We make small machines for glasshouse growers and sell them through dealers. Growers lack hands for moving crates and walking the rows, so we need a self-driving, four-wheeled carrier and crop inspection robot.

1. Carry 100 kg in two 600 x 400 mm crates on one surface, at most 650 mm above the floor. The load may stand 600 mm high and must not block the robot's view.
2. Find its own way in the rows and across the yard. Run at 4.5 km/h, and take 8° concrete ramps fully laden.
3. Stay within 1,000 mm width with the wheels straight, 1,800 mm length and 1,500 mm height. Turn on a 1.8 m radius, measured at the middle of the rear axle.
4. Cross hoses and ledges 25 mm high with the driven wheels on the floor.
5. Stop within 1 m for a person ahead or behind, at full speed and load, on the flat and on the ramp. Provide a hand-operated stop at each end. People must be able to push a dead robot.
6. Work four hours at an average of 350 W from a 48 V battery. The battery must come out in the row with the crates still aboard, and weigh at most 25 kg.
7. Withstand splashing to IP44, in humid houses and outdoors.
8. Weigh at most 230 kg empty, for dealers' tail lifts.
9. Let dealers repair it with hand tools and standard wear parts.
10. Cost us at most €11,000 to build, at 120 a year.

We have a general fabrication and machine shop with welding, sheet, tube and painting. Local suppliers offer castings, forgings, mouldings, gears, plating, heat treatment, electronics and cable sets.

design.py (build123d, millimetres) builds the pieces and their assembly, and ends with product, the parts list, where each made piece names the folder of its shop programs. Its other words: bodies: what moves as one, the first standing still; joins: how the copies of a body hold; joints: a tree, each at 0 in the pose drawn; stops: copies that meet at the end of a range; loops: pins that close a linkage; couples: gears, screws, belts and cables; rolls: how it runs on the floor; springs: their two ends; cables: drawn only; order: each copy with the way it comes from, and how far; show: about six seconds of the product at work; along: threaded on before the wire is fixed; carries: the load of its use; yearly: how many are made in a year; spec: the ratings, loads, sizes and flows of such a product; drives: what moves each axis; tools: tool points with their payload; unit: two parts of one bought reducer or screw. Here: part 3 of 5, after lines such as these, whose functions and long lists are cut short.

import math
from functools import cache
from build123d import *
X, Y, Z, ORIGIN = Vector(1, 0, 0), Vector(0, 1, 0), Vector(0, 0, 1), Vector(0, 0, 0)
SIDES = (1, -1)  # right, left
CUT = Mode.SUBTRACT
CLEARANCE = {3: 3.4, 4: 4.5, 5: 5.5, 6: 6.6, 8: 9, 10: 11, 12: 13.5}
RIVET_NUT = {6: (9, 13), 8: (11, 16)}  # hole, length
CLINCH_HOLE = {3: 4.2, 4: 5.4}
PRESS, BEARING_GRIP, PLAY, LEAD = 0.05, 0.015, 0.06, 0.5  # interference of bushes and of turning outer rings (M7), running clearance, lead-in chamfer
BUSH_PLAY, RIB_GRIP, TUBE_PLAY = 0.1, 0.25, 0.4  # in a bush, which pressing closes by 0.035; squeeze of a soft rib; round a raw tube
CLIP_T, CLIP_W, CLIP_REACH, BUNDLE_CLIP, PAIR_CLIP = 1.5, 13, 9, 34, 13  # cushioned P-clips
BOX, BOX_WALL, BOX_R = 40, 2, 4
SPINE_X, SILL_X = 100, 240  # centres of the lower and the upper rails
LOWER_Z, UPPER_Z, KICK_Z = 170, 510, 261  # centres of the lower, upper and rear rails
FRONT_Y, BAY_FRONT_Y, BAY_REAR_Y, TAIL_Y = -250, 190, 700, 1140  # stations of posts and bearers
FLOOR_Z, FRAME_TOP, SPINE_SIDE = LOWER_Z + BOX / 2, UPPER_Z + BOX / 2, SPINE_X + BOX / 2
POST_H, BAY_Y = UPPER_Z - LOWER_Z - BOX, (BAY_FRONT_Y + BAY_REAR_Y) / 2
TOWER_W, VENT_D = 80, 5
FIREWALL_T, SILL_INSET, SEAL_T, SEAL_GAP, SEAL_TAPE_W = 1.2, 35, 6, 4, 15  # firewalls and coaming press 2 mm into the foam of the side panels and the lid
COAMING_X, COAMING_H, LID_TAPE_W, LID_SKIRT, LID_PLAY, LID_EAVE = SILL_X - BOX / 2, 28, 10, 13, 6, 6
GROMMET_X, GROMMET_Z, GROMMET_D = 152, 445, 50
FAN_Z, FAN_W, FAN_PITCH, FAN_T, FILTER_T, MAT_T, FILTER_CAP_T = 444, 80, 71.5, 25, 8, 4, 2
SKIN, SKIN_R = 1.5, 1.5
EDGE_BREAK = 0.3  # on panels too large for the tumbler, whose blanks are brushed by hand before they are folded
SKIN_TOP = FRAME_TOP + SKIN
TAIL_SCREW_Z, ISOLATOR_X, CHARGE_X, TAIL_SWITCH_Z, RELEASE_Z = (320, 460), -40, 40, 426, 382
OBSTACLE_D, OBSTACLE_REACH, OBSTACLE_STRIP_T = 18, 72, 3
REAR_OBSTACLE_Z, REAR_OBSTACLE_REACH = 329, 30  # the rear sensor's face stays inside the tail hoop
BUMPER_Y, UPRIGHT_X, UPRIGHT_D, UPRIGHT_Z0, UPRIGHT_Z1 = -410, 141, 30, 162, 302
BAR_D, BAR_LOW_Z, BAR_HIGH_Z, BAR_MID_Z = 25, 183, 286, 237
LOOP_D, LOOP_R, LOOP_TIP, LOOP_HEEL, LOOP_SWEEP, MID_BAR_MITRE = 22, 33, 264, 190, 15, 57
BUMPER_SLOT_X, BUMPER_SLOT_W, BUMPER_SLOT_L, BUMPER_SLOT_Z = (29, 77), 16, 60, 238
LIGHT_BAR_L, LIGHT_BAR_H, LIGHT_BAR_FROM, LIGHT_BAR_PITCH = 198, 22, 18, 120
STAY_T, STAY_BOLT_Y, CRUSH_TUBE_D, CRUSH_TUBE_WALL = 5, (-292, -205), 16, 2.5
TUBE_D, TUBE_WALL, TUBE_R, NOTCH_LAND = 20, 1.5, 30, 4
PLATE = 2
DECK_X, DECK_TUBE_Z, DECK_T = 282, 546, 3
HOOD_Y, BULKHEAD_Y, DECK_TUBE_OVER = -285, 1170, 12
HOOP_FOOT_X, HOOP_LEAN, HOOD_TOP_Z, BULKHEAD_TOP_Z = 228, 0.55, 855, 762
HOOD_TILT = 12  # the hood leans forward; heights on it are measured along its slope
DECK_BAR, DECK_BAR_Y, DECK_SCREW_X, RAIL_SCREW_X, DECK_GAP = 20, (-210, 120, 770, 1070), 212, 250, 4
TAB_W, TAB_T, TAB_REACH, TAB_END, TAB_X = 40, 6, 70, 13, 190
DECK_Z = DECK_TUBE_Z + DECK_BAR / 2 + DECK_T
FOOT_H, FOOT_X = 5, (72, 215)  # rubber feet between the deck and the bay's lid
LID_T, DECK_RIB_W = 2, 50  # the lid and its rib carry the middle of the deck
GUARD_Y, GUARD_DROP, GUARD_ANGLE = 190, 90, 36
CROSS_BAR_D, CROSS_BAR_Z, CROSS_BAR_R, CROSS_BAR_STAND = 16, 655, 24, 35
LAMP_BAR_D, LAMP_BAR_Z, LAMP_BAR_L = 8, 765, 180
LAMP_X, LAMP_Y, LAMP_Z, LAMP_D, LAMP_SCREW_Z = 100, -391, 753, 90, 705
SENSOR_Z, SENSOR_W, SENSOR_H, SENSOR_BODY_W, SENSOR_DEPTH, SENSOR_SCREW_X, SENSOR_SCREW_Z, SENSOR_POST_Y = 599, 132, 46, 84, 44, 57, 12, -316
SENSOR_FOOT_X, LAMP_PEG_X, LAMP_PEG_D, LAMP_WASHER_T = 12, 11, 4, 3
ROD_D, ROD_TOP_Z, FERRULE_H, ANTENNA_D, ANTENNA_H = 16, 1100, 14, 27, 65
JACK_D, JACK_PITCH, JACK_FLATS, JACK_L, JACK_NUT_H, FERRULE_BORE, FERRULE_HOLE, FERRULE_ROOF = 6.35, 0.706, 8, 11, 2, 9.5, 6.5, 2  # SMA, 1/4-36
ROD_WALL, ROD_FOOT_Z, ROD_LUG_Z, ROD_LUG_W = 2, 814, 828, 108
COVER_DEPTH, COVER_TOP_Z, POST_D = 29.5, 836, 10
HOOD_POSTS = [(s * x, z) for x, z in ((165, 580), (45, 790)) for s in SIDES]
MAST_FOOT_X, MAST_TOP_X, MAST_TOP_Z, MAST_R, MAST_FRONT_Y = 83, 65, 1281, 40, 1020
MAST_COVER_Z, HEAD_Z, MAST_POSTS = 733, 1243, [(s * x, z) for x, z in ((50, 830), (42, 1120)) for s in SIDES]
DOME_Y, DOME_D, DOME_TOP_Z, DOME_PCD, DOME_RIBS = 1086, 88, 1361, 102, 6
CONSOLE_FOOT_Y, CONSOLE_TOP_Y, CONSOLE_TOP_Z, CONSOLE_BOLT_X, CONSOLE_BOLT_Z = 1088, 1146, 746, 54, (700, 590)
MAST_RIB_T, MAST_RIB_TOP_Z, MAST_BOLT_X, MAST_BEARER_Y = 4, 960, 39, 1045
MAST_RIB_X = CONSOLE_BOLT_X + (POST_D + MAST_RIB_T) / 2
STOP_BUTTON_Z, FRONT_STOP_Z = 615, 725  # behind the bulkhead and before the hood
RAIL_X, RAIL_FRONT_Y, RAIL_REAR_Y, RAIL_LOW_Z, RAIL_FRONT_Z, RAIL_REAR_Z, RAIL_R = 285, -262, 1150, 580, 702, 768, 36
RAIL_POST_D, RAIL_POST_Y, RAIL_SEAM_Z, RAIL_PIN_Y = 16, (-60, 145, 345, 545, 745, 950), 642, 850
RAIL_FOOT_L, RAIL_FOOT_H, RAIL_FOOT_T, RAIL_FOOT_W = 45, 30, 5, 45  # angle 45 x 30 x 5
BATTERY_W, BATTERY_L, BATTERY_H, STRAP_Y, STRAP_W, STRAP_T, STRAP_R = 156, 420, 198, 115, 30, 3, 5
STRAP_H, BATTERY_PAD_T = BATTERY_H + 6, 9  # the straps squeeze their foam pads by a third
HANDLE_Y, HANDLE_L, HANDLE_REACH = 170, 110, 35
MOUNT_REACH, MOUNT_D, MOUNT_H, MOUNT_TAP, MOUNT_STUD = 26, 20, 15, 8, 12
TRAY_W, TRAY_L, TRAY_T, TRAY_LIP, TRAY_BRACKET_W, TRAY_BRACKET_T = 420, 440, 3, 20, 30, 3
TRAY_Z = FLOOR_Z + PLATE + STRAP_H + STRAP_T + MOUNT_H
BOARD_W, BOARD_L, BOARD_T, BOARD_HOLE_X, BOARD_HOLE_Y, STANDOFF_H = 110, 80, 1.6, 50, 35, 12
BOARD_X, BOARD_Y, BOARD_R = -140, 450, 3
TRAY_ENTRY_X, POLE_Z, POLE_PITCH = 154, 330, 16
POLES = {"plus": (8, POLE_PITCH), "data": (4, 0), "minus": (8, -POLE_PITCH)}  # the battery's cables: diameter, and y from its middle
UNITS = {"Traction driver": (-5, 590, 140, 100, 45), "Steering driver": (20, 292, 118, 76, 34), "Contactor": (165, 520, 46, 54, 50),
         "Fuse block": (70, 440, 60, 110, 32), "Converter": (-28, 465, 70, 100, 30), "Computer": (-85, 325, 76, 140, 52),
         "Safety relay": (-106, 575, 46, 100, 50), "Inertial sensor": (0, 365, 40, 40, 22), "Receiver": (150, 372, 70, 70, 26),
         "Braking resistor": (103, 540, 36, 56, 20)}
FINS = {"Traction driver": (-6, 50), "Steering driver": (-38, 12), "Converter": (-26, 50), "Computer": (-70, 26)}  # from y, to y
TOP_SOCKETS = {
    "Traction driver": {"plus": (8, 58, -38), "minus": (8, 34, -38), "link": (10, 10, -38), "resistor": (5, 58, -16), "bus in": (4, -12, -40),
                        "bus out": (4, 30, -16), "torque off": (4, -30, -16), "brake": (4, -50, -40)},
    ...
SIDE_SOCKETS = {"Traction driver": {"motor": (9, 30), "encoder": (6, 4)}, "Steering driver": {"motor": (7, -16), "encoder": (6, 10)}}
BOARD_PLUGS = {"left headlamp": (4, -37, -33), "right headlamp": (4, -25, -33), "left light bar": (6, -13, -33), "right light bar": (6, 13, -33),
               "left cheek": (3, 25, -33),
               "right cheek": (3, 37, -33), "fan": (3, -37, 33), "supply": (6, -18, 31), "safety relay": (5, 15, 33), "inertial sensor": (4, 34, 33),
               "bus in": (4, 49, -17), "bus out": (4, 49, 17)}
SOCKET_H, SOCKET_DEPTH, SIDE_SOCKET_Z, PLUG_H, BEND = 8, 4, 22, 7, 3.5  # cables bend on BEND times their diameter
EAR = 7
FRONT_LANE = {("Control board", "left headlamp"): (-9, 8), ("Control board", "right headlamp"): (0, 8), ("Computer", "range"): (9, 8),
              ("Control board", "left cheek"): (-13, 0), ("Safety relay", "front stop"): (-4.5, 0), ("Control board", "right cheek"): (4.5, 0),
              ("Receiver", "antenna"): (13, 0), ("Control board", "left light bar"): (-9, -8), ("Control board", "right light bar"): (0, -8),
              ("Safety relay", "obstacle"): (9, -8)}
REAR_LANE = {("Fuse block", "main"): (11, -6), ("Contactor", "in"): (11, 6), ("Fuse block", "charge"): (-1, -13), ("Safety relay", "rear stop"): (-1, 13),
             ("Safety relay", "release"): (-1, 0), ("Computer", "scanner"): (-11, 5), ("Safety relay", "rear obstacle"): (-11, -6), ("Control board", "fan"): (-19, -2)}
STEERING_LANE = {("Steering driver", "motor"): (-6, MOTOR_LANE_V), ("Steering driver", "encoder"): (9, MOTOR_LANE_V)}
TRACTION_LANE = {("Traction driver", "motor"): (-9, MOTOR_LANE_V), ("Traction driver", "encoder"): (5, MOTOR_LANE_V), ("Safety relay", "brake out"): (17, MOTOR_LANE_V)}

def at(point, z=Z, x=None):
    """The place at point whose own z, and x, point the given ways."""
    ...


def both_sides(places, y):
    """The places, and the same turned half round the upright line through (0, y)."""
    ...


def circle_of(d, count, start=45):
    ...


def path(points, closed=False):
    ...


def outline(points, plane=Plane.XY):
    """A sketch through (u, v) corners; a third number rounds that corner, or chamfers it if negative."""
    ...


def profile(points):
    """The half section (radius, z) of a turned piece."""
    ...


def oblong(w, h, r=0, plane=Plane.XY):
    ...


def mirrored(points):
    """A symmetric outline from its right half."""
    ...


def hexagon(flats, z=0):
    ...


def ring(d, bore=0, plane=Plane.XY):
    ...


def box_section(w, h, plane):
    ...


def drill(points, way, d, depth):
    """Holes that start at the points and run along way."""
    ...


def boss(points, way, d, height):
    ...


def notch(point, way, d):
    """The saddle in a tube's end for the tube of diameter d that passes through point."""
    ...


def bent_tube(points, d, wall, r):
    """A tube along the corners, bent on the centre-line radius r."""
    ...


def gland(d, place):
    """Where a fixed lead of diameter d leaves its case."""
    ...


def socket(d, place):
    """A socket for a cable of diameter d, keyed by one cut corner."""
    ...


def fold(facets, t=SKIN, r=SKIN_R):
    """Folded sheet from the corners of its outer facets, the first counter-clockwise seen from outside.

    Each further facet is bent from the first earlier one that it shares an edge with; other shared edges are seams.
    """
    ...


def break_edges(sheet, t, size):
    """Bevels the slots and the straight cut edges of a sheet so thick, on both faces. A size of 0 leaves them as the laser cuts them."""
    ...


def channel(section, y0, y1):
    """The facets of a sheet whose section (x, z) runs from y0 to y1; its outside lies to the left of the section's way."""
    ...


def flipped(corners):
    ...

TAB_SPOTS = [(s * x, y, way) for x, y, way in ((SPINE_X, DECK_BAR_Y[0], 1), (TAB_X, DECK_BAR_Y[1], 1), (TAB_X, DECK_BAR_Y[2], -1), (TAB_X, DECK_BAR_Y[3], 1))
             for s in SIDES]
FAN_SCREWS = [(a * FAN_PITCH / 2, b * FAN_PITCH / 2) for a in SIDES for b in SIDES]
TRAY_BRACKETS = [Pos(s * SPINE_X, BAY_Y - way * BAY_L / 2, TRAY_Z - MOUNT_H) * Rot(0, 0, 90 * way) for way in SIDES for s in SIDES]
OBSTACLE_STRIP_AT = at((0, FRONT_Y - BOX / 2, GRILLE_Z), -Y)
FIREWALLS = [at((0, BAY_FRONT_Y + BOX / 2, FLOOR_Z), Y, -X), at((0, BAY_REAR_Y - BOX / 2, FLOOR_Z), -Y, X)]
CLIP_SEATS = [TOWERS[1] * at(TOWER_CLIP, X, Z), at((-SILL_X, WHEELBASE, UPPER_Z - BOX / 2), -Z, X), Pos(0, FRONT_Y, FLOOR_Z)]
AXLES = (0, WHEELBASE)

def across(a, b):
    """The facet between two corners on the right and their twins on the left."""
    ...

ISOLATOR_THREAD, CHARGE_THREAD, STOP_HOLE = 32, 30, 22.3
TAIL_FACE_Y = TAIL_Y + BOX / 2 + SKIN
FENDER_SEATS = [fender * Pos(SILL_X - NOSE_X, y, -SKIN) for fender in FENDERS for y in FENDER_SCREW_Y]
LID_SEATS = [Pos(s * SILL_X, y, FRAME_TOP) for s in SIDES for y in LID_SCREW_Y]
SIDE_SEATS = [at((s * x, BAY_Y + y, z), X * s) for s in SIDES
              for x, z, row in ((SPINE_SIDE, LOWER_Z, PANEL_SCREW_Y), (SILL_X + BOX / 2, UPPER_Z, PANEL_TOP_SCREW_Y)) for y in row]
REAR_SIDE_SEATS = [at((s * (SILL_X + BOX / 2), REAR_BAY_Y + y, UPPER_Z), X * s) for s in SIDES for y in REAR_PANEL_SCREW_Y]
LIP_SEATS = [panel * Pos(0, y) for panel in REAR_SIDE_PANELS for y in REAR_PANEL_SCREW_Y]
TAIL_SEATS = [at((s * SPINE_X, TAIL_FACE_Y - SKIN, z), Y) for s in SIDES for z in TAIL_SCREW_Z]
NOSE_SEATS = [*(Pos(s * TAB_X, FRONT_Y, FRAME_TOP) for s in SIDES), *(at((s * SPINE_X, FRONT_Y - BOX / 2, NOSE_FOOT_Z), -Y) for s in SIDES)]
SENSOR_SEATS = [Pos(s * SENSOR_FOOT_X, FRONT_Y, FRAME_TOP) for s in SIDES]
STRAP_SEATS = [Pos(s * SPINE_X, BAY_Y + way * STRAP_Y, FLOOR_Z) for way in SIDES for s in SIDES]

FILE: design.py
PANEL_SEATS = [*SIDE_SEATS, *REAR_SIDE_SEATS, *LIP_SEATS, *TAIL_SEATS, *NOSE_SEATS]
ALL_SEATS = FENDER_SEATS + LID_SEATS + PANEL_SEATS + SENSOR_SEATS + STRAP_SEATS + CLIP_SEATS


def raised(places, height):
    return [place * Pos(0, 0, height) for place in places]


# ================================================================ bumper
LOOP_H = BAR_HIGH_Z - BAR_LOW_Z
LOOP_PATH = [(NOTCH_LAND + 5, 0, LOOP_H), (LOOP_TIP, 0, LOOP_H), (LOOP_HEEL, 0, 0), (NOTCH_LAND + 5, 0, 0)]
MID_BAR_L = LOOP_HEEL + (LOOP_TIP - LOOP_HEEL) * (BAR_MID_Z - BAR_LOW_Z) / LOOP_H
LIGHT_BAR_X, LIGHT_BAR_Z = LIGHT_BAR_FROM + LIGHT_BAR_L / 2, (BAR_HIGH_Z + BAR_MID_Z) / 2
LIGHT_BAR_SOCKET = (6, at(ORIGIN, -Z))


@cache
def make_bumper_upright():
    with BuildPart() as tube:
        extrude(ring(UPRIGHT_D, UPRIGHT_D - 2 * BOX_WALL), UPRIGHT_Z1 - UPRIGHT_Z0)
    return tube.part


@cache
def make_bumper_bar():
    with BuildPart() as tube:
        extrude(ring(BAR_D, BAR_D - 2 * BOX_WALL, Plane.YZ), UPRIGHT_X - 9, both=True)
        for s in SIDES:
            notch((s * UPRIGHT_X, 0, 0), Z, UPRIGHT_D)
        drill([(0, BAR_D / 2, 0)], -Y, VENT_D, BAR_D / 2)
    return tube.part


@cache
def make_bumper_loop():
    """Its origin lies in the upright, at the height of the lower bar."""
    with BuildPart() as tube:
        bent_tube(LOOP_PATH, LOOP_D, BOX_WALL, LOOP_R)
        for z in (0, LOOP_H):
            notch((0, 0, z), Z, UPRIGHT_D)
    return tube.part


@cache
def make_bumper_mid_bar():
    with BuildPart() as tube:
        extrude(ring(TUBE_D, TUBE_D - 2 * TUBE_WALL, Plane.YZ.offset(11)), MID_BAR_L - 14)
        notch(ORIGIN, Z, UPRIGHT_D)
        notch((MID_BAR_L - 1.5, 0, 0), X.rotate(Axis.Y, -MID_BAR_MITRE), LOOP_D)
    return tube.part


@cache
def make_bumper_plate():
    with BuildPart() as plate:
        extrude(oblong(2 * UPRIGHT_X - UPRIGHT_D, LOOP_H - BAR_D, 2), PLATE / 2, both=True)
        slots = [Plane((s * x, BUMPER_SLOT_Z - BAR_LOW_Z - LOOP_H / 2, 0)) for s in SIDES for x in BUMPER_SLOT_X]
        extrude([oblong(BUMPER_SLOT_W, BUMPER_SLOT_L, BUMPER_SLOT_W / 2, place) for place in slots], PLATE, both=True, mode=CUT)
    return plate.part


@cache
def make_bumper_stay():
    """Saddles both bars, and lies against the lower rail; x runs to the rear."""
    rail, tail = LOWER_Z - BAR_LOW_Z, STAY_BOLT_Y[1] + 18 - BUMPER_Y
    with BuildPart() as stay:
        extrude(outline([(PLATE / 2, rail - 17), (tail, rail - 17, 6), (tail, rail + 18, 6), (95, rail + 18, 20), (30, LOOP_H, 6), (PLATE / 2, LOOP_H)]),
                STAY_T / 2, both=True)
        drill([(0, z, -STAY_T) for z in (0, LOOP_H)], Z, BAR_D + 0.2, 2 * STAY_T)
        drill([(y - BUMPER_Y, rail, -STAY_T) for y in STAY_BOLT_Y], Z, CLEARANCE[10], 2 * STAY_T)
    return stay.part


@cache
def make_light_bar_strip():
    """Welded behind a loop."""
    with BuildPart() as strip:
        extrude(oblong(LIGHT_BAR_PITCH + 30, BAR_HIGH_Z - BAR_MID_Z + 6, 4), PLATE / 2, both=True)
        drill([(s * LIGHT_BAR_PITCH / 2, 0, -PLATE) for s in SIDES], Z, CLEARANCE[4], 2 * PLATE)
        drill([(0, 0, -PLATE)], Z, 16, 2 * PLATE)
    return strip.part


@cache
def make_light_bar():
    with BuildPart() as lamp:
        extrude(oblong(LIGHT_BAR_L, LIGHT_BAR_H, 9), 18)
        fillet(lamp.faces().sort_by(Axis.Z)[-1].edges(), 4)
        drill([(s * LIGHT_BAR_PITCH / 2, 0) for s in SIDES], Z, 4, 10)  # M4
        socket(*LIGHT_BAR_SOCKET)
    return lamp.part


def in_loops(x, y, z):
    """Places in the swept planes of the right and the left loop: x outward, y to the rear."""
    return [Pos(s * UPRIGHT_X, BUMPER_Y) * Rot(0, 0, 90 - s * (90 - LOOP_SWEEP)) * Pos(x, s * y, z) for s in SIDES]


def facing_front(places):
    return [place * Rot(90 * s, 0, 0) for place, s in zip(places, SIDES)]


UPRIGHTS = [Pos(s * UPRIGHT_X, BUMPER_Y, UPRIGHT_Z0) for s in SIDES]
UPRIGHT_PLUGS = [upright * end for upright in UPRIGHTS for end in (Rot(180, 0, 0), Pos(0, 0, UPRIGHT_Z1 - UPRIGHT_Z0))]
LIGHT_BARS = facing_front(in_loops(LIGHT_BAR_X, LOOP_D / 2, LIGHT_BAR_Z))
LIGHT_BAR_SCREWS = [bar * at((s * LIGHT_BAR_PITCH / 2, 0, -PLATE), -Z) for bar in LIGHT_BARS for s in SIDES]
STAY_BOLTS = [at((s * (SPINE_SIDE + STAY_T), y, LOWER_Z), X * s) for s in SIDES for y in STAY_BOLT_Y]
STAY_NUTS = [at((s * (SPINE_SIDE - BOX), y, LOWER_Z), X * -s) for s in SIDES for y in STAY_BOLT_Y]


# ================================================================ orange top frame
DECK_TUBE_L, DECK_MID_Y = BULKHEAD_Y - HOOD_Y + 2 * DECK_TUBE_OVER, (HOOD_Y + BULKHEAD_Y) / 2
HOOP_LEG = Vector(-HOOP_LEAN, 0, 1)
HOOD_AT = Pos(0, HOOD_Y, DECK_TUBE_Z) * Rot(HOOD_TILT, 0, 0)
HOOD_LEVEL = Y.rotate(Axis.X, -HOOD_TILT)  # the deck tubes' way, as the hood sees it


def on_hood(x, y, z, way=Z):
    """A place y behind the hood plate's middle, at the height z."""
    return HOOD_AT * at((x, y, z - DECK_TUBE_Z), way)


ROD_Y = on_hood(0, 0, HOOD_TOP_Z).position.Y + (TUBE_D + ROD_D) / 2
ROD_SLOT = 26  # reach of the rod behind the hood plate


def hoop_x(z, inside=0):
    """Half the width of either hoop's centre line at the height z, or of a line so far inside it."""
    return HOOP_FOOT_X - HOOP_LEAN * (z - DECK_TUBE_Z) - inside * HOOP_LEG.length


def hoop_path(top):
    right = [(DECK_X - NOTCH_LAND, 0, 0), (HOOP_FOOT_X, 0, 0), (hoop_x(top), 0, top - DECK_TUBE_Z)]
    return [*right, *flipped(right[::-1])]


def hoop_filling(top):
    """The outline of the plate inside a hoop."""
    low, high = DECK_TUBE_Z - TUBE_D / 2, top - TUBE_D / 2
    return outline(mirrored([(hoop_x(low, TUBE_D / 2), low - DECK_TUBE_Z), (hoop_x(high, TUBE_D / 2), high - DECK_TUBE_Z, TUBE_R - TUBE_D / 2)]))


@cache
def make_deck_tube():
    with BuildPart() as tube:
        extrude(ring(TUBE_D, TUBE_D - 2 * TUBE_WALL, Plane.XZ), DECK_TUBE_L / 2, both=True)
    return tube.part


@cache
def make_deck_bar():
    """Carries the deck."""
    with BuildPart() as bar:
        extrude(box_section(DECK_BAR, DECK_BAR, Plane.YZ), DECK_X - NOTCH_LAND - 2, both=True)
        for s in SIDES:
            notch((s * DECK_X, 0, 0), Y, TUBE_D)
        drill([(s * x, 0, DECK_BAR / 2) for s in SIDES for x in (DECK_SCREW_X, RAIL_SCREW_X)], -Z, RIVET_NUT[8][0], DECK_BAR / 2)
    return bar.part


@cache
def make_deck_rib():
    """Welded across the underside of the bay's lid, where the deck's rubber feet stand on it."""
    with BuildPart() as rib:
        extrude(box_section(DECK_RIB_W, DECK_BAR, Plane.YZ), COAMING_X - LID_TAPE_W / 2 - 2, both=True)
    return rib.part


@cache
def make_rubber_foot():
    with BuildPart() as foot:
        revolve(profile([(0, -FOOT_H), (6.7, -FOOT_H), (8, 0), (0, 0)]))
    return foot.part


@cache
def make_deck_tab():
    """Welded under a deck bar and screwed to the frame."""
    with BuildPart() as tab:
        extrude(outline(mirrored([(TAB_W / 2, -DECK_BAR / 2 - 6, 3), (TAB_W / 2, TAB_REACH + TAB_END, 10)])), TAB_T)
        drill([(0, TAB_REACH)], Z, CLEARANCE[10], TAB_T)
    return tab.part


@cache
def make_front_hoop():
    with BuildPart() as hoop:
        bent_tube(hoop_path(HOOD_TOP_Z), TUBE_D, TUBE_WALL, TUBE_R)
        for s in SIDES:
            notch((s * DECK_X, 0, 0), HOOD_LEVEL, TUBE_D)
    return hoop.part


@cache
def make_rear_hoop():
    with BuildPart() as hoop:
        bent_tube(hoop_path(BULKHEAD_TOP_Z), TUBE_D, TUBE_WALL, TUBE_R)
        for s in SIDES:
            notch((s * DECK_X, 0, 0), Y, TUBE_D)
    return hoop.part


GUARD_PATH = [(NOTCH_LAND, -GUARD_Y, 0), (GUARD_DROP, -GUARD_Y, 0), (GUARD_DROP, GUARD_Y, 0), (NOTCH_LAND, GUARD_Y, 0)]


@cache
def make_side_guard():
    with BuildPart() as guard:
        bent_tube(GUARD_PATH, TUBE_D, TUBE_WALL, TUBE_R)
        for s in SIDES:
            notch((0, s * GUARD_Y, 0), Y, TUBE_D)
    return guard.part


CROSS_BAR_END = Vector(hoop_x(CROSS_BAR_Z), 0, 0)
CROSS_BAR_KNEE = CROSS_BAR_END + Vector(-CROSS_BAR_STAND / math.tan(math.radians(60)), -CROSS_BAR_STAND, 0)
CROSS_BAR_PATH = [CROSS_BAR_END + (CROSS_BAR_KNEE - CROSS_BAR_END).normalized() * 3, CROSS_BAR_KNEE]
CROSS_BAR_PATH += flipped(CROSS_BAR_PATH[::-1])


@cache
def make_cross_bar():
    with BuildPart() as bar:
        bent_tube(CROSS_BAR_PATH, CROSS_BAR_D, TUBE_WALL, CROSS_BAR_R)
        for s in SIDES:
            notch(CROSS_BAR_END * s, (s * HOOP_LEG.X, 0, 1), TUBE_D)
    return bar.part


@cache
def make_lamp_bar():
    with BuildPart() as bar:
        extrude(ring(LAMP_BAR_D, plane=Plane.YZ), LAMP_BAR_L / 2, both=True)
    return bar.part


LAMP_CABLE_Z, HOOD_GROMMET_D = 731, 16  # the plugs of the leads pass the bare holes, and split grommets close them
HOOD_GROMMETS = [(LAMP_X, LAMP_CABLE_Z), (-LAMP_X, LAMP_CABLE_Z), (0, SENSOR_Z + 1)]


@cache
def make_hood_plate():
    with BuildPart() as plate:
        extrude(hoop_filling(HOOD_TOP_Z), PLATE / 2, both=True)
        drill([(s * LAMP_X, LAMP_SCREW_Z - DECK_TUBE_Z, -PLATE) for s in SIDES], Z, CLEARANCE[8], 2 * PLATE)
        drill([(a * LAMP_X + b * LAMP_PEG_X, LAMP_SCREW_Z - DECK_TUBE_Z, -PLATE) for a in SIDES for b in SIDES], Z, LAMP_PEG_D + 0.3, 2 * PLATE)
        drill([(x, z - DECK_TUBE_Z, -PLATE) for x, z in HOOD_GROMMETS], Z, HOOD_GROMMET_D, 2 * PLATE)
        drill([(0, FRONT_STOP_Z - DECK_TUBE_Z, -PLATE)], Z, STOP_HOLE, 2 * PLATE)
        extrude(oblong(48, 8, 2, Plane((0, -TUBE_D / 2, 0))), PLATE, both=True, mode=CUT)  # over the sensor post's foot
    return plate.part

@cache
def make_bulkhead_plate(bevel=EDGE_BREAK):
    with BuildPart() as plate:
        extrude(hoop_filling(BULKHEAD_TOP_Z), PLATE / 2, both=True)
        drill([(0, STOP_BUTTON_Z - DECK_TUBE_Z, -PLATE)], Z, STOP_HOLE, 2 * PLATE)
        break_edges(plate, PLATE, bevel)
    return plate.part


POST_TAP = 12


@cache
def make_cover_post():
    """Welded to a plate or a mast rib, and tapped M5 for a cover."""
    with BuildPart() as post:
        revolve(profile([(0, 0), (POST_D / 2, 0, -0.3), (POST_D / 2, COVER_DEPTH, -0.3), (0, COVER_DEPTH)]))
        drill([(0, 0, COVER_DEPTH)], -Z, 5, POST_TAP)
    return post.part


@cache
def make_hood_cover():
    """Hides the wiring behind the hood plate; its origin lies on that plate at the deck's height."""
    y, inside = COVER_DEPTH + SKIN, TUBE_D / 2 + 1
    foot, head = (hoop_x(DECK_Z + 1, inside), y, 1), (hoop_x(COVER_TOP_Z, inside), y, COVER_TOP_Z - DECK_Z)
    front = lambda p: (p[0], 0.5, p[2])
    side = [foot, head, front(head), front(foot)]
    with BuildPart() as cover:
        fold([across(head, foot), side, flipped(side), across(head, front(head))])
        drill([(x, y, z - DECK_Z) for x, z in HOOD_POSTS], -Y, CLEARANCE[6], SKIN)
        extrude(outline(mirrored([(ROD_D / 2 + 1, 0), (ROD_D / 2 + 1, ROD_SLOT - 2, ROD_D / 2)]), Plane.XY.offset(head[2])), -SKIN, mode=CUT)
    return cover.part


@cache
def make_antenna_rod():
    with BuildPart() as rod:
        extrude(ring(ROD_D, ROD_D - 2 * ROD_WALL), ROD_TOP_Z - ROD_FOOT_Z)
    return rod.part


@cache
def make_rod_lug():
    """A forked shelf across the hood plate: it holds the rod's foot, below the rod's weld to the hoop."""
    with BuildPart() as lug:
        extrude(outline(mirrored([(ROD_LUG_W / 2, 0), (ROD_LUG_W / 2, 10, 3), (16, ROD_SLOT + 2, 6)])), PLATE)
        extrude(outline(mirrored([(ROD_D / 2 + 0.15, 0), (ROD_D / 2 + 0.15, ROD_SLOT - 4, ROD_D / 2)])), PLATE, mode=CUT)
    return lug.part


@cache
def make_ferrule():
    """Carries the antenna's jack, and is bonded into the rod once the lead and its plug have gone down it."""
    spigot, hole, roof = ROD_D / 2 - ROD_WALL - 0.1, FERRULE_HOLE / 2, FERRULE_H - FERRULE_ROOF
    with BuildPart() as ferrule:
        revolve(profile([(FERRULE_BORE / 2, -10), (spigot, -10, -LEAD), (spigot, 0), (ROD_D / 2 - LEAD, 0), (ROD_D / 2 - LEAD, FERRULE_H, -1), (hole, FERRULE_H),
                         (hole, roof), (FERRULE_BORE / 2, roof)]))
    return ferrule.part


@cache
def make_antenna_jack():
    """Its shoulder lies on z = 0."""
    with BuildPart() as jack:
        revolve(profile([(0, -SOCKET_H), (2.5, -SOCKET_H), (2.5, 0), (JACK_D / 2, 0), (JACK_D / 2, JACK_L, -0.4), (0, JACK_L)]))
        extrude(hexagon(JACK_FLATS), -3)
        drill([(0, 0, -SOCKET_H)], Z, 3.4, SOCKET_DEPTH)
    return jack.part


@cache
def make_jack_nut():
    with BuildPart() as nut:
        extrude(hexagon(JACK_FLATS), JACK_NUT_H)
        drill([ORIGIN], Z, JACK_D, JACK_NUT_H)
    return nut.part


@cache
def make_antenna():
    """Screws onto the jack, over its nut."""
    r = ANTENNA_D / 2
    with BuildPart() as antenna:
        revolve(profile([(0, JACK_L), (JACK_D / 2, JACK_L), (JACK_D / 2, JACK_NUT_H + 0.5), (5, JACK_NUT_H + 0.5), (5, 0), (r, 0, -2), (r, 14), (r - 1, 18),
                         (r - 1, ANTENNA_H, 3), (0, ANTENNA_H)]))
    return antenna.part


JACK_AT = Pos(0, ROD_Y, ROD_TOP_Z + FERRULE_H - FERRULE_ROOF)
HEADLAMPS = [at((s * LAMP_X, LAMP_Y, LAMP_Z), -Y) for s in SIDES]
LAMP_FOOT = HEADLAMPS[0].inverse() * on_hood(LAMP_X, -PLATE / 2, LAMP_SCREW_Z, Y)
LAMP_SOCKET = (4, HEADLAMPS[0].inverse() * on_hood(LAMP_X, -18, LAMP_CABLE_Z, Y))
LAMP_BOLT, LAMP_LUG_W = at((0, LAMP_FOOT.position.Y - 1, -20), X), 26


LAMP_RINGS = ((28, 4), (64, 0.5))  # diameter, height of the floor


@cache
def make_headlamp():
    """The lens faces +z; the foot is tapped M8, and two pegs keep it from turning on the hood plate."""
    r, foot = LAMP_D / 2, LAMP_FOOT.position
    with BuildPart() as lamp:
        revolve(profile([(0, -44), (22, -44, 14), (r - 2, -22, 14), (r - 2, -10), (r, -10), (r, 0, 2), (r - 4.5, 0), (r - 4.5, -5), (0, -5)]))
        extrude(oblong(20, 22, 2, Plane((0, foot.Y + 2, -30))), 18)
        extrude(oblong(28, 14, 3, Plane(LAMP_FOOT)), -14)
        extrude(oblong(LAMP_LUG_W, 8, 2, Plane((0, foot.Y - 1, foot.Z + 6))), -foot.Z - 20)
        extrude(ring(12).moved(LAMP_BOLT), LAMP_LUG_W / 2, both=True)
        extrude(ring(5).moved(LAMP_BOLT), LAMP_LUG_W, both=True, mode=CUT)
        drill([foot], -LAMP_FOOT.z_axis.direction, 8, 12)
        boss([foot + X * s * LAMP_PEG_X for s in SIDES], LAMP_FOOT.z_axis.direction, LAMP_PEG_D, PLATE)
        extrude(ring(12, plane=Plane(LAMP_SOCKET[1])), -16)
        gland(*LAMP_SOCKET)
    return lamp.part


@cache
def make_headlamp_bolt():
    """The bright tilt bolt with its cap nut, as one piece"""
    with BuildPart() as bolt:
        extrude(ring(5), LAMP_LUG_W / 2 + 6, both=True)
        for s in SIDES:
            extrude(hexagon(9, s * LAMP_LUG_W / 2), 5 * s)
    return bolt.part


@cache
def make_headlamp_lens():
    """Domed, with a ring round its middle optic and another inside its rim."""
    r = LAMP_D / 2 - 4.5
    with BuildPart() as lens:
        revolve(profile([(0, -5), (r, -5), (r, -1), (r / 2, 5, 100), (0, 5)]))
        for d, floor in LAMP_RINGS:
            extrude(ring(d, d - 3, Plane.XY.offset(floor)), 5, mode=CUT)
    return lens.part


SENSOR_SCREWS = [(a * SENSOR_SCREW_X, b * SENSOR_SCREW_Z) for a in SIDES for b in SIDES]
SENSOR_POST_T, WINDOW_W, WINDOW_H = 5, 76, 30
SENSOR_LID_SCREWS = [at((s * 36, SENSOR_H / 2, SENSOR_DEPTH - 10), Y) for s in SIDES]
SENSOR_SOCKET = (5, at(ORIGIN, -Z))


@cache
def make_sensor_post():
    """A tapered stem with a cross head; its foot passes under the hood plate."""
    head, foot = SENSOR_Z - SKIN_TOP, FRONT_Y + 12 - SENSOR_POST_Y
    right = [(16, 0, 0), (16, 0, 13), (23, 0, head - SENSOR_H / 2), (SENSOR_W / 2, 0, head - SENSOR_H / 2), (SENSOR_W / 2, 0, head + SENSOR_H / 2)]
    sole = [(16, 0, 0), (16, 24, 0), (23, 40, 0), (23, foot, 0)]
    with BuildPart() as post:
        fold([[*right, *flipped(right[::-1])], [*sole, *flipped(sole[::-1])]], SENSOR_POST_T, SENSOR_POST_T)
        drill([(x, 0, head + z) for x, z in SENSOR_SCREWS], Y, 4, SENSOR_POST_T)  # M4
        drill([(0, 0, head)], Y, 16, SENSOR_POST_T)
        drill([(s * SENSOR_FOOT_X, FRONT_Y - SENSOR_POST_Y) for s in SIDES], Z, CLEARANCE[6], SENSOR_POST_T)
    return post.part


@cache
def make_range_sensor():
    with BuildPart() as sensor:
        extrude(oblong(SENSOR_W, SENSOR_H, 3), 4)
        extrude(oblong(SENSOR_BODY_W, SENSOR_H, 4), SENSOR_DEPTH)
        extrude(oblong(WINDOW_W, WINDOW_H, 3, Plane((0, -2, SENSOR_DEPTH))), -3, mode=CUT)
        drill(SENSOR_SCREWS, Z, CLEARANCE[4], 4)
        drill([screw.position for screw in SENSOR_LID_SCREWS], -Y, 4, 7)  # M4
        gland(*SENSOR_SOCKET)
    return sensor.part


@cache
def make_sensor_window():
    with BuildPart() as window:
        extrude(oblong(WINDOW_W, WINDOW_H, 3), 3)
    return window.part


MAST_H, MAST_REACH = MAST_TOP_Z - BULKHEAD_TOP_Z, BULKHEAD_Y - MAST_FRONT_Y


def mast_x(z):
    return MAST_FOOT_X + (MAST_TOP_X - MAST_FOOT_X) * (z - BULKHEAD_TOP_Z) / MAST_H


MAST_PATH = [(mast_x(BULKHEAD_TOP_Z + NOTCH_LAND), 0, NOTCH_LAND), (MAST_TOP_X, 0, MAST_H), (MAST_TOP_X, -MAST_REACH, MAST_H)]
MAST_PATH += flipped(MAST_PATH[::-1])
DOME_SCREWS = circle_of(DOME_PCD, 4)
MAST_CABLE_D, DOME_SOCKET = 16, (5, at((0, 0, SOCKET_H), -Z))


@cache
def make_mast_hoop():
    """Rises from the rear hoop, and turns forward into the rim of the cap."""
    with BuildPart() as hoop:
        bent_tube(MAST_PATH, TUBE_D, TUBE_WALL, MAST_R)
        for s in SIDES:
            notch((s * MAST_FOOT_X, 0, 0), X, TUBE_D)
    return hoop.part


@cache
def make_mast_back():
    """Back and cap of the mast in one sheet, inside the hoop."""
    t, cut = PLATE / 2, 24
    edge = lambda y, z: (mast_x(BULKHEAD_TOP_Z + min(z, MAST_H)) - TUBE_D / 2 - 0.1, y, z)
    foot, knee, brow, front = edge(t, TUBE_D / 2), edge(t, MAST_H + t - cut), edge(t - cut, MAST_H + t), edge(TUBE_D / 2 - MAST_REACH, MAST_H + t)
    corner = [(front[0], front[1] + 30, front[2]), (front[0] - 9, front[1] + 9, front[2]), (front[0] - 30, *front[1:])]
    with BuildPart() as back:
        fold([across(knee, foot), across(knee, brow), [brow, *corner, *flipped([brow, *corner][::-1])]], PLATE, PLATE)
        drill([(x, DOME_Y - BULKHEAD_Y + y, MAST_H + t) for x, y in DOME_SCREWS], -Z, CLINCH_HOLE[4], PLATE)
        drill([(0, DOME_Y - BULKHEAD_Y, MAST_H + t)], -Z, MAST_CABLE_D, PLATE)
    return back.part


MAST_COVER_Y = BULKHEAD_Y - PLATE / 2 - COVER_DEPTH - SKIN


@cache
def make_mast_head():
    """A shallow tray under the cap, with cut corners; its origin lies under the dome."""
    w, front, rear, h = MAST_TOP_X - TUBE_D / 2 - 1, MAST_FRONT_Y + TUBE_D / 2 + 1 - DOME_Y, MAST_COVER_Y + 6 - DOME_Y, MAST_TOP_Z - PLATE / 2 - HEAD_Z
    floor = [(-w, rear), (w, rear), (w, front + 22), (w - 22, front), (22 - w, front), (-w, front + 22)]
    with BuildPart() as head:
        fold([[(*p, 0) for p in floor], *([(*a, 0), (*b, 0), (*b, h), (*a, h)] for a, b in zip(floor[1:], [*floor[2:], floor[0]]))])
    return head.part


def console_y(z):
    return CONSOLE_FOOT_Y + (CONSOLE_TOP_Y - CONSOLE_FOOT_Y) * (z - DECK_Z) / (CONSOLE_TOP_Z - DECK_Z)


@cache
def make_mast_cover():
    """A tapered channel on the mast's front."""
    depth, h = BULKHEAD_Y - TUBE_D / 2 - 0.5 - MAST_COVER_Y, HEAD_Z - 0.5 - MAST_COVER_Z
    edge = lambda y, z: (mast_x(MAST_COVER_Z + z) - 3, y, z)
    step = CONSOLE_TOP_Z + 1 - MAST_COVER_Z
    side = [edge(0, step), edge(0, h), edge(depth, h), edge(depth, step)]
    right = [(edge(0, 0)[0] - 6, 0, 0), side[0], side[1]]
    with BuildPart() as cover:
        fold([[*right, *flipped(right[::-1])], side, flipped(side)])
        drill([(x, 0, z - MAST_COVER_Z) for x, z in MAST_POSTS], Y, CLEARANCE[5], SKIN)
    return cover.part


@cache
def make_dome():
    """A conical scanner with four ears, and ribs between its windows."""
    r, h = DOME_D / 2, DOME_TOP_Z - MAST_TOP_Z - PLATE / 2
    with BuildPart() as dome:
        revolve(profile([(0, 0), (r, 0), (r, 26, 14), (8, h, 8), (0, h)]))
        rib = profile([(r - 4, 0), (r + 1, 0), (r + 1, 26, 14), (13, h - 6), (9, h - 6)])
        extrude([rib.rotate(Axis.Z, 360 * k / DOME_RIBS) for k in range(DOME_RIBS)], 1.5, both=True)
        extrude([oblong(DOME_PCD + 11, 12, 5).rotate(Axis.Z, 45 * s) for s in SIDES], 3)
        drill(DOME_SCREWS, Z, CLEARANCE[4], 3)
        drill([ORIGIN], Z, MAST_CABLE_D, SOCKET_H)
        socket(*DOME_SOCKET)
    return dome.part


CONSOLE_AT = Vector(0, CONSOLE_FOOT_Y, DECK_Z)
CONSOLE_UP = Vector(0, CONSOLE_TOP_Y - CONSOLE_FOOT_Y, CONSOLE_TOP_Z - CONSOLE_AT.Z).normalized()
CONSOLE_OUT = X.cross(CONSOLE_UP)
CONSOLE_BOLTS = [at((s * CONSOLE_BOLT_X, console_y(z), z), CONSOLE_OUT) for z in CONSOLE_BOLT_Z for s in SIDES]
CONSOLE_NECK_Z, MAST_FOOT_Z = CONSOLE_TOP_Z - 8, FRAME_TOP + TAB_T


@cache
def make_console():
    """The mast's flared foot: a sloping cover on the rear bulkhead, whose top is cut away for the ribs and the cable."""
    inside, rear = TUBE_D / 2 + 1, BULKHEAD_Y - PLATE / 2 - 0.5 - CONSOLE_FOOT_Y
    on_face = lambda x, z: (x, console_y(z) - CONSOLE_FOOT_Y, z - DECK_Z)
    foot, head = (on_face(hoop_x(z, inside), z) for z in (DECK_Z, CONSOLE_TOP_Z))
    shoulder, neck = (on_face(MAST_RIB_X + 7, z) for z in (CONSOLE_TOP_Z, CONSOLE_NECK_Z))
    back = lambda p: (p[0], rear, p[2])
    right, side, top = [foot, head, shoulder, neck], [foot, head, back(head), back(foot)], [head, shoulder, back(shoulder), back(head)]
    with BuildPart() as console:
        fold([[*right, *flipped(right[::-1])], side, flipped(side), top, flipped(top)])
        drill([bolt.position - CONSOLE_AT for bolt in CONSOLE_BOLTS], -CONSOLE_OUT, CLEARANCE[6], SKIN)
    return console.part


@cache
def make_mast_rib():
    """Braces the mast from its foot, under the console and the cover; x runs to the rear from the bulkhead's middle, y up from the foot."""
    back, toe, front, under_deck = BULKHEAD_Y - PLATE / 2, DECK_BAR_Y[-1] + DECK_BAR / 2, MAST_COVER_Y + SKIN + 1.5, DECK_Z - DECK_T - 2
    corners = [(toe, MAST_FOOT_Z), (back, MAST_FOOT_Z), (back, MAST_RIB_TOP_Z), (back - 8, MAST_RIB_TOP_Z, 3), (front, MAST_RIB_TOP_Z - 130),
               (front, CONSOLE_TOP_Z + 4), (console_y(CONSOLE_NECK_Z) + 4, CONSOLE_NECK_Z + 2, 8), (console_y(under_deck) + 4, under_deck), (toe, under_deck)]
    with BuildPart() as rib:
        extrude(outline([(y - BULKHEAD_Y, z - MAST_FOOT_Z, *r) for y, z, *r in corners]), MAST_RIB_T / 2, both=True)
        drill([(0, BULKHEAD_TOP_Z - MAST_FOOT_Z, -MAST_RIB_T)], Z, TUBE_D + TUBE_PLAY, 2 * MAST_RIB_T)
    return rib.part


@cache
def make_mast_foot():
    """Welded under a rib and the last deck bar, and screwed to two bearers; its origin lies between the screws."""
    length = TAIL_Y - MAST_BEARER_Y
    with BuildPart() as foot:
        extrude(oblong(TAB_W, length + 2 * TAB_END + 4, 4, Plane((TAB_W / 2 - TAB_END, 0, 0))), TAB_T)
        drill([(0, s * length / 2) for s in SIDES], Z, CLEARANCE[10], TAB_T)
    return foot.part


DECK_BOLTS = [(s * DECK_SCREW_X, y) for y in DECK_BAR_Y for s in SIDES]


@cache
def make_deck():
    """Takes two 600 x 400 crates. It is notched round the rails' feet, and lifts out between the rails to open the bay."""
    edge, notch_x, half = DECK_X - TUBE_D / 2 - DECK_GAP, RAIL_X - TUBE_D / 2 - RAIL_FOOT_L - 3, RAIL_FOOT_W / 2 + 3
    bays = [p for a, b in zip(DECK_BAR_Y, DECK_BAR_Y[1:]) for p in ((notch_x, a + half), (edge, a + half), (edge, b - half), (notch_x, b - half))]
    corners = [(notch_x, HOOD_Y + COVER_DEPTH + 1), *bays, (notch_x, CONSOLE_FOOT_Y - DECK_GAP)]
    with BuildPart() as deck:
        extrude(outline(mirrored([(x, y - DECK_MID_Y, 4) for x, y in corners])), DECK_T)
        drill([(x, y - DECK_MID_Y) for x, y in DECK_BOLTS], Z, CLEARANCE[10], DECK_T)
    return deck.part


DECK_TUBES = [Pos(s * DECK_X, DECK_MID_Y, DECK_TUBE_Z) for s in SIDES]
DECK_PLUGS = [tube * at((0, way * DECK_TUBE_L / 2, 0), Y * way) for tube in DECK_TUBES for way in SIDES]
DECK_TABS = [Pos(x, y, FRAME_TOP) * Rot(0, 0, 90 - 90 * way) for x, y, way in TAB_SPOTS]
MAST_FEET = [Pos(s * MAST_BOLT_X, (TAIL_Y + MAST_BEARER_Y) / 2, FRAME_TOP) * Rot(0, 0, 90 - 90 * s) for s in SIDES]
TAB_SEATS = [*(tab * Pos(0, TAB_REACH) for tab in DECK_TABS), *(Pos(s * MAST_BOLT_X, y, FRAME_TOP) for y in (TAIL_Y, MAST_BEARER_Y) for s in SIDES)]
RAIL_SEATS = [Pos(s * RAIL_SCREW_X, y, DECK_Z - DECK_T) for y in DECK_BAR_Y for s in SIDES]
DECK_SEATS = [Pos(x, y, DECK_Z - DECK_T) for x, y in DECK_BOLTS]
GUARDS = [place for y in AXLES for place in both_sides([Pos(DECK_X, y, DECK_TUBE_Z) * Rot(0, 90 - GUARD_ANGLE, 0)], y)]
COVER_POSTS = [*(on_hood(x, PLATE / 2, z, Y) for x, z in HOOD_POSTS), *(at((x, BULKHEAD_Y - PLATE / 2, z), -Y) for x, z in MAST_POSTS),
               *raised(CONSOLE_BOLTS, -SKIN - COVER_DEPTH)]
GROMMET_SEATS = [on_hood(x, -PLATE / 2, z, Y) for x, z in HOOD_GROMMETS]
LAMP_WASHERS = [on_hood(s * LAMP_X, PLATE / 2, LAMP_SCREW_Z, Y) for s in SIDES]
SENSOR_AT = at((0, SENSOR_POST_Y, SENSOR_Z), -Y)
DOME_AT = Pos(0, DOME_Y, MAST_TOP_Z + PLATE / 2)


# ================================================================ side rails
RAIL_L = RAIL_REAR_Y - RAIL_FRONT_Y
RAIL_SLOPE = Vector(0, RAIL_L, RAIL_REAR_Z - RAIL_FRONT_Z)
RAIL_TOP_PATH = [(0, 0, 0), (0, 0, RAIL_FRONT_Z - RAIL_SEAM_Z), (0, RAIL_L, RAIL_REAR_Z - RAIL_SEAM_Z), (0, RAIL_L, 0)]
RAIL_LOW_PATH = [(0, 0, 0), (0, 0, RAIL_LOW_Z - RAIL_SEAM_Z), (0, RAIL_L, RAIL_LOW_Z - RAIL_SEAM_Z), (0, RAIL_L, 0)]


def rail_top(y):
    return RAIL_FRONT_Z + RAIL_SLOPE.Z * (y - RAIL_FRONT_Y) / RAIL_L


@cache
def make_rail_top():
    with BuildPart() as tube:
        bent_tube(RAIL_TOP_PATH, TUBE_D, TUBE_WALL, RAIL_R)
    return tube.part


@cache
def make_rail_bottom():
    with BuildPart() as tube:
        bent_tube(RAIL_LOW_PATH, TUBE_D, TUBE_WALL, RAIL_R)
    return tube.part


@cache
def make_rail_post(number):
    """Six lengths, since the rail rises toward the rear."""
    h = rail_top(RAIL_POST_Y[number - 1]) - RAIL_LOW_Z
    with BuildPart() as post:
        extrude(ring(RAIL_POST_D, RAIL_POST_D - 2 * TUBE_WALL, Plane.XY.offset(NOTCH_LAND + 1)), round(h) - 2 * NOTCH_LAND - 2)
        notch(ORIGIN, Y, TUBE_D)
        notch((0, 0, h), RAIL_SLOPE, TUBE_D)
    return post.part


@cache
def make_rail_foot():
    """Its origin lies at the angle's heel, under the rail; x points inward."""
    t = RAIL_FOOT_T
    with BuildPart() as foot:
        extrude(outline([(0, 0), (RAIL_FOOT_L, 0), (RAIL_FOOT_L, t), (t, t), (t, RAIL_FOOT_H), (0, RAIL_FOOT_H)], Plane.XZ), RAIL_FOOT_W / 2, both=True)
        drill([(RAIL_X - TUBE_D / 2 - RAIL_SCREW_X, 0)], Z, CLEARANCE[10], t)
    return foot.part


@cache
def make_lashing_pin():
    with BuildPart() as pin:
        revolve(profile([(0, 0), (4, 0), (4, 16), (5.5, 16), (5.5, 22, -1.5), (0, 22)]))
    return pin.part


RAILS = [Pos(s * RAIL_X, RAIL_FRONT_Y, RAIL_SEAM_Z) for s in SIDES]
RAIL_FEET = [Pos(s * (RAIL_X - TUBE_D / 2), y, DECK_Z - DECK_T) * Rot(0, 0, 90 + 90 * s) for s in SIDES for y in DECK_BAR_Y]
LASHING_PINS = [at((s * RAIL_X, RAIL_PIN_Y, rail_top(RAIL_PIN_Y)), X.cross(RAIL_SLOPE)) * Pos(0, 0, TUBE_D / 2) for s in SIDES]


def rail_posts(number):
    return [Pos(s * RAIL_X, RAIL_POST_Y[number - 1], RAIL_LOW_Z) for s in SIDES]


# ================================================================ battery and electronics
BATTERY_AT = Pos(0, BAY_Y, FLOOR_Z + PLATE)
TRAY_TOP = TRAY_Z + TRAY_T
BATTERY_SOCKETS = {name: (d, at((BATTERY_W / 2, y, POLE_Z - BATTERY_AT.position.Z), X)) for name, (d, y) in POLES.items()}


@cache
def make_belly_plate():
    """Its turned-up ends guide the battery in from the side, and keep it in place."""
    half = BATTERY_L / 2 + PLATE + 3
    lip = lambda s: across((SPINE_SIDE - 3, s * half, 0), (SPINE_SIDE - 3, s * half, 22))
    with BuildPart() as plate:
        fold([across((SPINE_SIDE - 3, half, 0), (SPINE_SIDE - 3, -half, 0)), lip(1), lip(-1)], PLATE, PLATE)
        drill([(a * SPINE_X, b * STRAP_Y) for a in SIDES for b in SIDES], Z, CLEARANCE[8], PLATE)
    return plate.part


@cache
def make_battery():
    """Handles, off switch and sockets face the right side panel, so that it is switched off and unplugged before anything else is touched."""
    face, low = BATTERY_W / 2, (BATTERY_H - HANDLE_L) / 2 + 10
    with BuildPart() as battery:
        extrude(oblong(BATTERY_W, BATTERY_L), BATTERY_H)
        chamfer(battery.edges(), 4)
        for s in SIDES:
            bent_tube([(face + x, s * HANDLE_Y, low + z) for x, z in ((-2, 0), (HANDLE_REACH, 0), (HANDLE_REACH, HANDLE_L), (-2, HANDLE_L))], 10, 5, 15)
        boss([(face, -60, POLE_Z - BATTERY_AT.position.Z)], X, 22, 6)
        for pole in BATTERY_SOCKETS.values():
            socket(*pole)
    return battery.part


STRAP_PATH = [(x, 0, z + STRAP_T / 2) for x, z in mirrored([(5 - SPINE_SIDE, 0), (-BATTERY_W / 2 - STRAP_T, 0), (-BATTERY_W / 2 - STRAP_T, STRAP_H)])]


@cache
def make_battery_strap():
    with BuildPart() as strap:
        sweep(oblong(STRAP_W, STRAP_T, plane=Plane(STRAP_PATH[0], Y, X)), path([(Vector(p), STRAP_R) for p in STRAP_PATH]))
        drill([(s * SPINE_X, 0) for s in SIDES], Z, CLEARANCE[8], STRAP_T)
    return strap.part


@cache
def make_battery_pad():
    with BuildPart() as pad:
        extrude(oblong(BATTERY_W - 16, STRAP_W), -BATTERY_PAD_T)
    return pad.part


@cache
def make_rubber_mount():
    with BuildPart() as mount:
        revolve(profile([(0, MOUNT_TAP), (3, MOUNT_TAP), (3, 0), (MOUNT_D / 2, 0), (MOUNT_D / 2, MOUNT_H), (3, MOUNT_H), (3, MOUNT_H + MOUNT_STUD, -0.6),
                         (0, MOUNT_H + MOUNT_STUD)]))
    return mount.part


def ears(name):
    """At opposite corners, clear of the sockets."""
    _, _, w, length, _ = UNITS[name]
    return [(-s * (w / 2 - 11), s * (length / 2 + EAR)) for s in SIDES]


def sockets_of(name):
    *_, w, _, h = UNITS[name]
    return ({key: (d, Pos(x, y, h)) for key, (d, x, y) in TOP_SOCKETS[name].items()}
            | {key: (d, at((w / 2, y, SIDE_SOCKET_Z), X)) for key, (d, y) in SIDE_SOCKETS.get(name, {}).items()})


MOUNT_SPOTS = [tuple((bracket * Pos(MOUNT_REACH, 0)).position)[:2] for bracket in TRAY_BRACKETS]
UNIT_SPOTS = [(x + u, y + v) for name, (x, y, *_) in UNITS.items() for u, v in ears(name)]
BOARD_HOLES = [(a * BOARD_HOLE_X, b * BOARD_HOLE_Y) for a in (-1, 0, 1) for b in SIDES]


@cache
def make_tray():
    """Stands on the frame, clear of the battery; its turned-up sides stiffen it."""
    with BuildPart() as tray:
        fold(channel(mirrored([(TRAY_W / 2, TRAY_LIP), (TRAY_W / 2, 0)]), -TRAY_L / 2, TRAY_L / 2), TRAY_T, TRAY_T)
        drill([(x, y - BAY_Y) for x, y in MOUNT_SPOTS], Z, CLEARANCE[6], TRAY_T)
        drill([(x, y - BAY_Y) for x, y in UNIT_SPOTS], Z, CLINCH_HOLE[4], TRAY_T)
        drill([(BOARD_X + x, BOARD_Y + y - BAY_Y) for x, y in BOARD_HOLES], Z, CLINCH_HOLE[3], TRAY_T)
        drill([(TRAY_ENTRY_X, 0)], Z, GROMMET_D, TRAY_T)  # for the battery's cables
    return tray.part


@cache
def make_unit(name):
    """A bought case with two ears, its sockets and, if it runs warm, fins."""
    _, _, w, length, h = UNITS[name]
    with BuildPart() as unit:
        extrude(oblong(w, length, 3), h)
        extrude([oblong(14, 2 * EAR + 2, 3, Plane((x, y - math.copysign(2, y), 0))) for x, y in ears(name)], 3)
        drill(ears(name), Z, CLEARANCE[4], 3)
        if name in FINS:
            (y0, y1), count = FINS[name], (w - 8) // 8
            extrude([oblong(5, y1 - y0, plane=Plane((8 * (k - (count - 1) / 2), (y0 + y1) / 2, h))) for k in range(count)], -8, mode=CUT)
        for place in sockets_of(name).values():
            socket(*place)
    return unit.part


@cache
def make_control_board():
    with BuildPart() as board:
        extrude(oblong(BOARD_W, BOARD_L, BOARD_R), BOARD_T)
        drill(BOARD_HOLES, Z, 3.2, BOARD_T)
    return board.part


FAN_SOCKET = (3, at((0, FAN_W / 2, FAN_T / 2), Y))
STOP_SOCKET, CHARGE_SOCKET, OBSTACLE_SOCKET = (5, at((0, 0, -17), Y)), (7, at((0, 0, -30), -Z)), (5, at((0, 0, -20), -Z))
RELEASE_SHEATH, RELEASE_LEAD = (5, at((5, 0, -45), -Z)), (4, at((-5.5, 0, -45), -Z))
ISOLATOR_SOCKETS = [(8, at((0, s * 7, -40), -Z)) for s in SIDES]


@cache
def make_fan():
    with BuildPart() as fan:
        extrude(oblong(FAN_W, FAN_W, 4), FAN_T)
        extrude(ring(FAN_W - 4, 30), FAN_T, mode=CUT)
        extrude([oblong(FAN_W - 2, 3).rotate(Axis.Z, turn) for turn in (0, 90)], 3)
        extrude([oblong(1.2, 21, plane=Plane((0, 25, 14), (0.7, 0, 0.7), (-0.7, 0, 0.7))).rotate(Axis.Z, 360 * k / 7) for k in range(7)], 10, both=True)
        drill(FAN_SCREWS, Z, CLEARANCE[4], FAN_T)
        socket(*FAN_SOCKET)
    return fan.part


def filter_slots():
    extrude([oblong(length, 6, 2, Plane((0, 9 * k, 0))) for k, length in enumerate((40, 58, 66, 68, 66, 58, 40), -3)], FILTER_T, mode=CUT)


@cache
def make_air_filter():
    """Stays screwed on; the mat lies in its cup."""
    with BuildPart() as grille:
        extrude(oblong(FAN_W + 4, FAN_W + 4, 5), FILTER_T)
        drill([(0, 0, FILTER_T)], -Z, FAN_W - 2, MAT_T + FILTER_CAP_T)
        filter_slots()
        drill(FAN_SCREWS, Z, CLEARANCE[4], FILTER_T)
    return grille.part


@cache
def make_filter_cap():
    """Pulled out by its grip to change the mat; its clips aren't drawn"""
    with BuildPart() as cap:
        extrude(ring(FAN_W - 2), FILTER_CAP_T)
        filter_slots()
        extrude(oblong(24, 3, 1, Plane((0, 4.5, FILTER_CAP_T))), 10)
    return cap.part


def lead_d(name, key):
    return (BOARD_PLUGS if name == "Control board" else sockets_of(name))[key][0]


# the diameter and place of each cable: front right, front left, rear right, rear left, and in the tray
ENTRY_BORES = [*([(lead_d(*source), *spot) for source, spot in lane.items()] for lane in (STEERING_LANE, FRONT_LANE, TRACTION_LANE, REAR_LANE)),
               [(d, 0, y) for d, y in POLES.values()]]


@cache
def make_cable_entry(number, t=FIREWALL_T):
    """A split grommet that opens for ready-made leads, and seals and grips each in a bore of its own."""
    r = GROMMET_D / 2
    with BuildPart() as entry:
        revolve(profile([(0, -4), (r + 2, -4, 2), (r + 2, 0), (r, 0), (r, t), (r + 2, t), (r + 2, t + 4, 2), (0, t + 4)]))
        for d, u, v in ENTRY_BORES[number - 1]:
            drill([(u, v, -4)], Z, d, t + 8)
    return entry.part


@cache
def make_panel_nut(d):
    with BuildPart() as nut:
        extrude(hexagon(d + 6), 5)
        drill([ORIGIN], Z, d, 5)
    return nut.part


@cache
def make_stop_button():
    with BuildPart() as button:
        revolve(profile([(0, -12), (11, -12), (11, 0), (15, 0), (15, 10), (9, 10), (9, 18), (20, 18), (20, 30, 8), (0, 32)]))
        extrude(oblong(12, 8, plane=Plane((0, -4, -12))), -11)
        socket(*STOP_SOCKET)
    return button.part


@cache
def make_obstacle_sensor():
    """At the height of a shin: one looks ahead through the middle slot of the grille, one back from the tail panel."""
    with BuildPart() as sensor:
        revolve(profile([(0, -20), (OBSTACLE_D / 2, -20, -LEAD), (OBSTACLE_D / 2, OBSTACLE_REACH, -LEAD), (7, OBSTACLE_REACH), (7, OBSTACLE_REACH - 1), (0, OBSTACLE_REACH - 1)]))
        socket(*OBSTACLE_SOCKET)
    return sensor.part


@cache
def make_brake_release():
    """Pulled and turned, it holds the brake open so that the robot can be pushed, and its switch keeps the drives off."""
    with BuildPart() as handle:
        revolve(profile([(0, -45), (11, -45), (11, 0), (14, 0), (14, 4, -1), (4, 4), (4, 24), (0, 24)]))
        extrude(oblong(50, 12, 5, Plane.XY.offset(24)), 10)
        gland(*RELEASE_SHEATH)
        gland(*RELEASE_LEAD)
    return handle.part


@cache
def make_isolator():
    with BuildPart() as isolator:
        revolve(profile([(0, -40), (ISOLATOR_THREAD / 2, -40), (ISOLATOR_THREAD / 2, 0), (26, 0), (26, 8, -2), (14, 8), (14, 16), (0, 16)]))
        for pole in ISOLATOR_SOCKETS:
            socket(*pole)
        extrude(oblong(10, 46, 4, Plane.XY.offset(16)), 14)
    return isolator.part


@cache
def make_charge_socket():
    with BuildPart() as inlet:
        revolve(profile([(0, -30), (CHARGE_THREAD / 2, -30), (CHARGE_THREAD / 2, 0), (20, 0), (20, 4), (17, 4), (17, 18, 3), (0, 18)]))
        socket(*CHARGE_SOCKET)
    return inlet.part


STRAPS = [BATTERY_AT * Pos(0, way * STRAP_Y) for way in SIDES]
MOUNTS = [Pos(x, y, TRAY_Z - MOUNT_H) for x, y in MOUNT_SPOTS]
BOARD_AT = Pos(BOARD_X, BOARD_Y, TRAY_Z + STANDOFF_H)
FILTER_AT, FAN_AT = (wall * at((0, FAN_Z - FLOOR_Z, 0), -Z) for wall in FIREWALLS)
AIR_FILTERS = [FILTER_AT, FAN_AT * Pos(0, 0, FAN_T)]
ENTRIES = [at((s * GROMMET_X, y, GROMMET_Z), -Y, X) for y in (BAY_FRONT_Y + BOX / 2 + FIREWALL_T, BAY_REAR_Y - BOX / 2) for s in SIDES]
STOP_BUTTONS = [at((0, BULKHEAD_Y + PLATE / 2, STOP_BUTTON_Z), Y), on_hood(0, -PLATE / 2, FRONT_STOP_Z, -Y) * Rot(0, 0, 180)]  # sockets down

OBSTACLE_AT, RELEASE_AT = OBSTACLE_STRIP_AT * Pos(0, 0, OBSTACLE_STRIP_T), at((0, TAIL_FACE_Y, RELEASE_Z), Y)
REAR_OBSTACLE_SEAT = at((0, TAIL_FACE_Y, REAR_OBSTACLE_Z), Y)
REAR_OBSTACLE_AT = REAR_OBSTACLE_SEAT * Pos(0, 0, REAR_OBSTACLE_REACH - OBSTACLE_REACH)
ISOLATOR_AT, CHARGE_AT = (at((x, TAIL_FACE_Y, TAIL_SWITCH_Z), Y) for x in (ISOLATOR_X, CHARGE_X))
# clinch nuts: under the tray, in the firewalls, under the mast's cap
CLINCH_NUTS = [*(at((x, y, TRAY_Z), -Z) for x, y in UNIT_SPOTS), *(wall * Pos(x, FAN_Z - FLOOR_Z + z, FIREWALL_T) for wall in FIREWALLS for x, z in FAN_SCREWS),
               *(DOME_AT * at((x, y, -PLATE), -Z) for x, y in DOME_SCREWS)]
PANEL_SCREWS = [*raised(FENDER_SEATS, SKIN), *raised(LID_SEATS, LID_T), *raised(PANEL_SEATS, SKIN), *raised(SENSOR_SEATS, SKIN + SENSOR_POST_T),
                *raised(STRAP_SEATS, PLATE + STRAP_T), *raised(CLIP_SEATS, 2 * CLIP_T)]


def on_tray(name):
    return Pos(*UNITS[name][:2], TRAY_TOP)


def behind(place, t):
    """The seat of a nut behind a panel so thick."""
    return place * at((0, 0, -t), -Z)


def screws_at(place, spots, height):
    return [place * Pos(x, y, height) for x, y in spots]
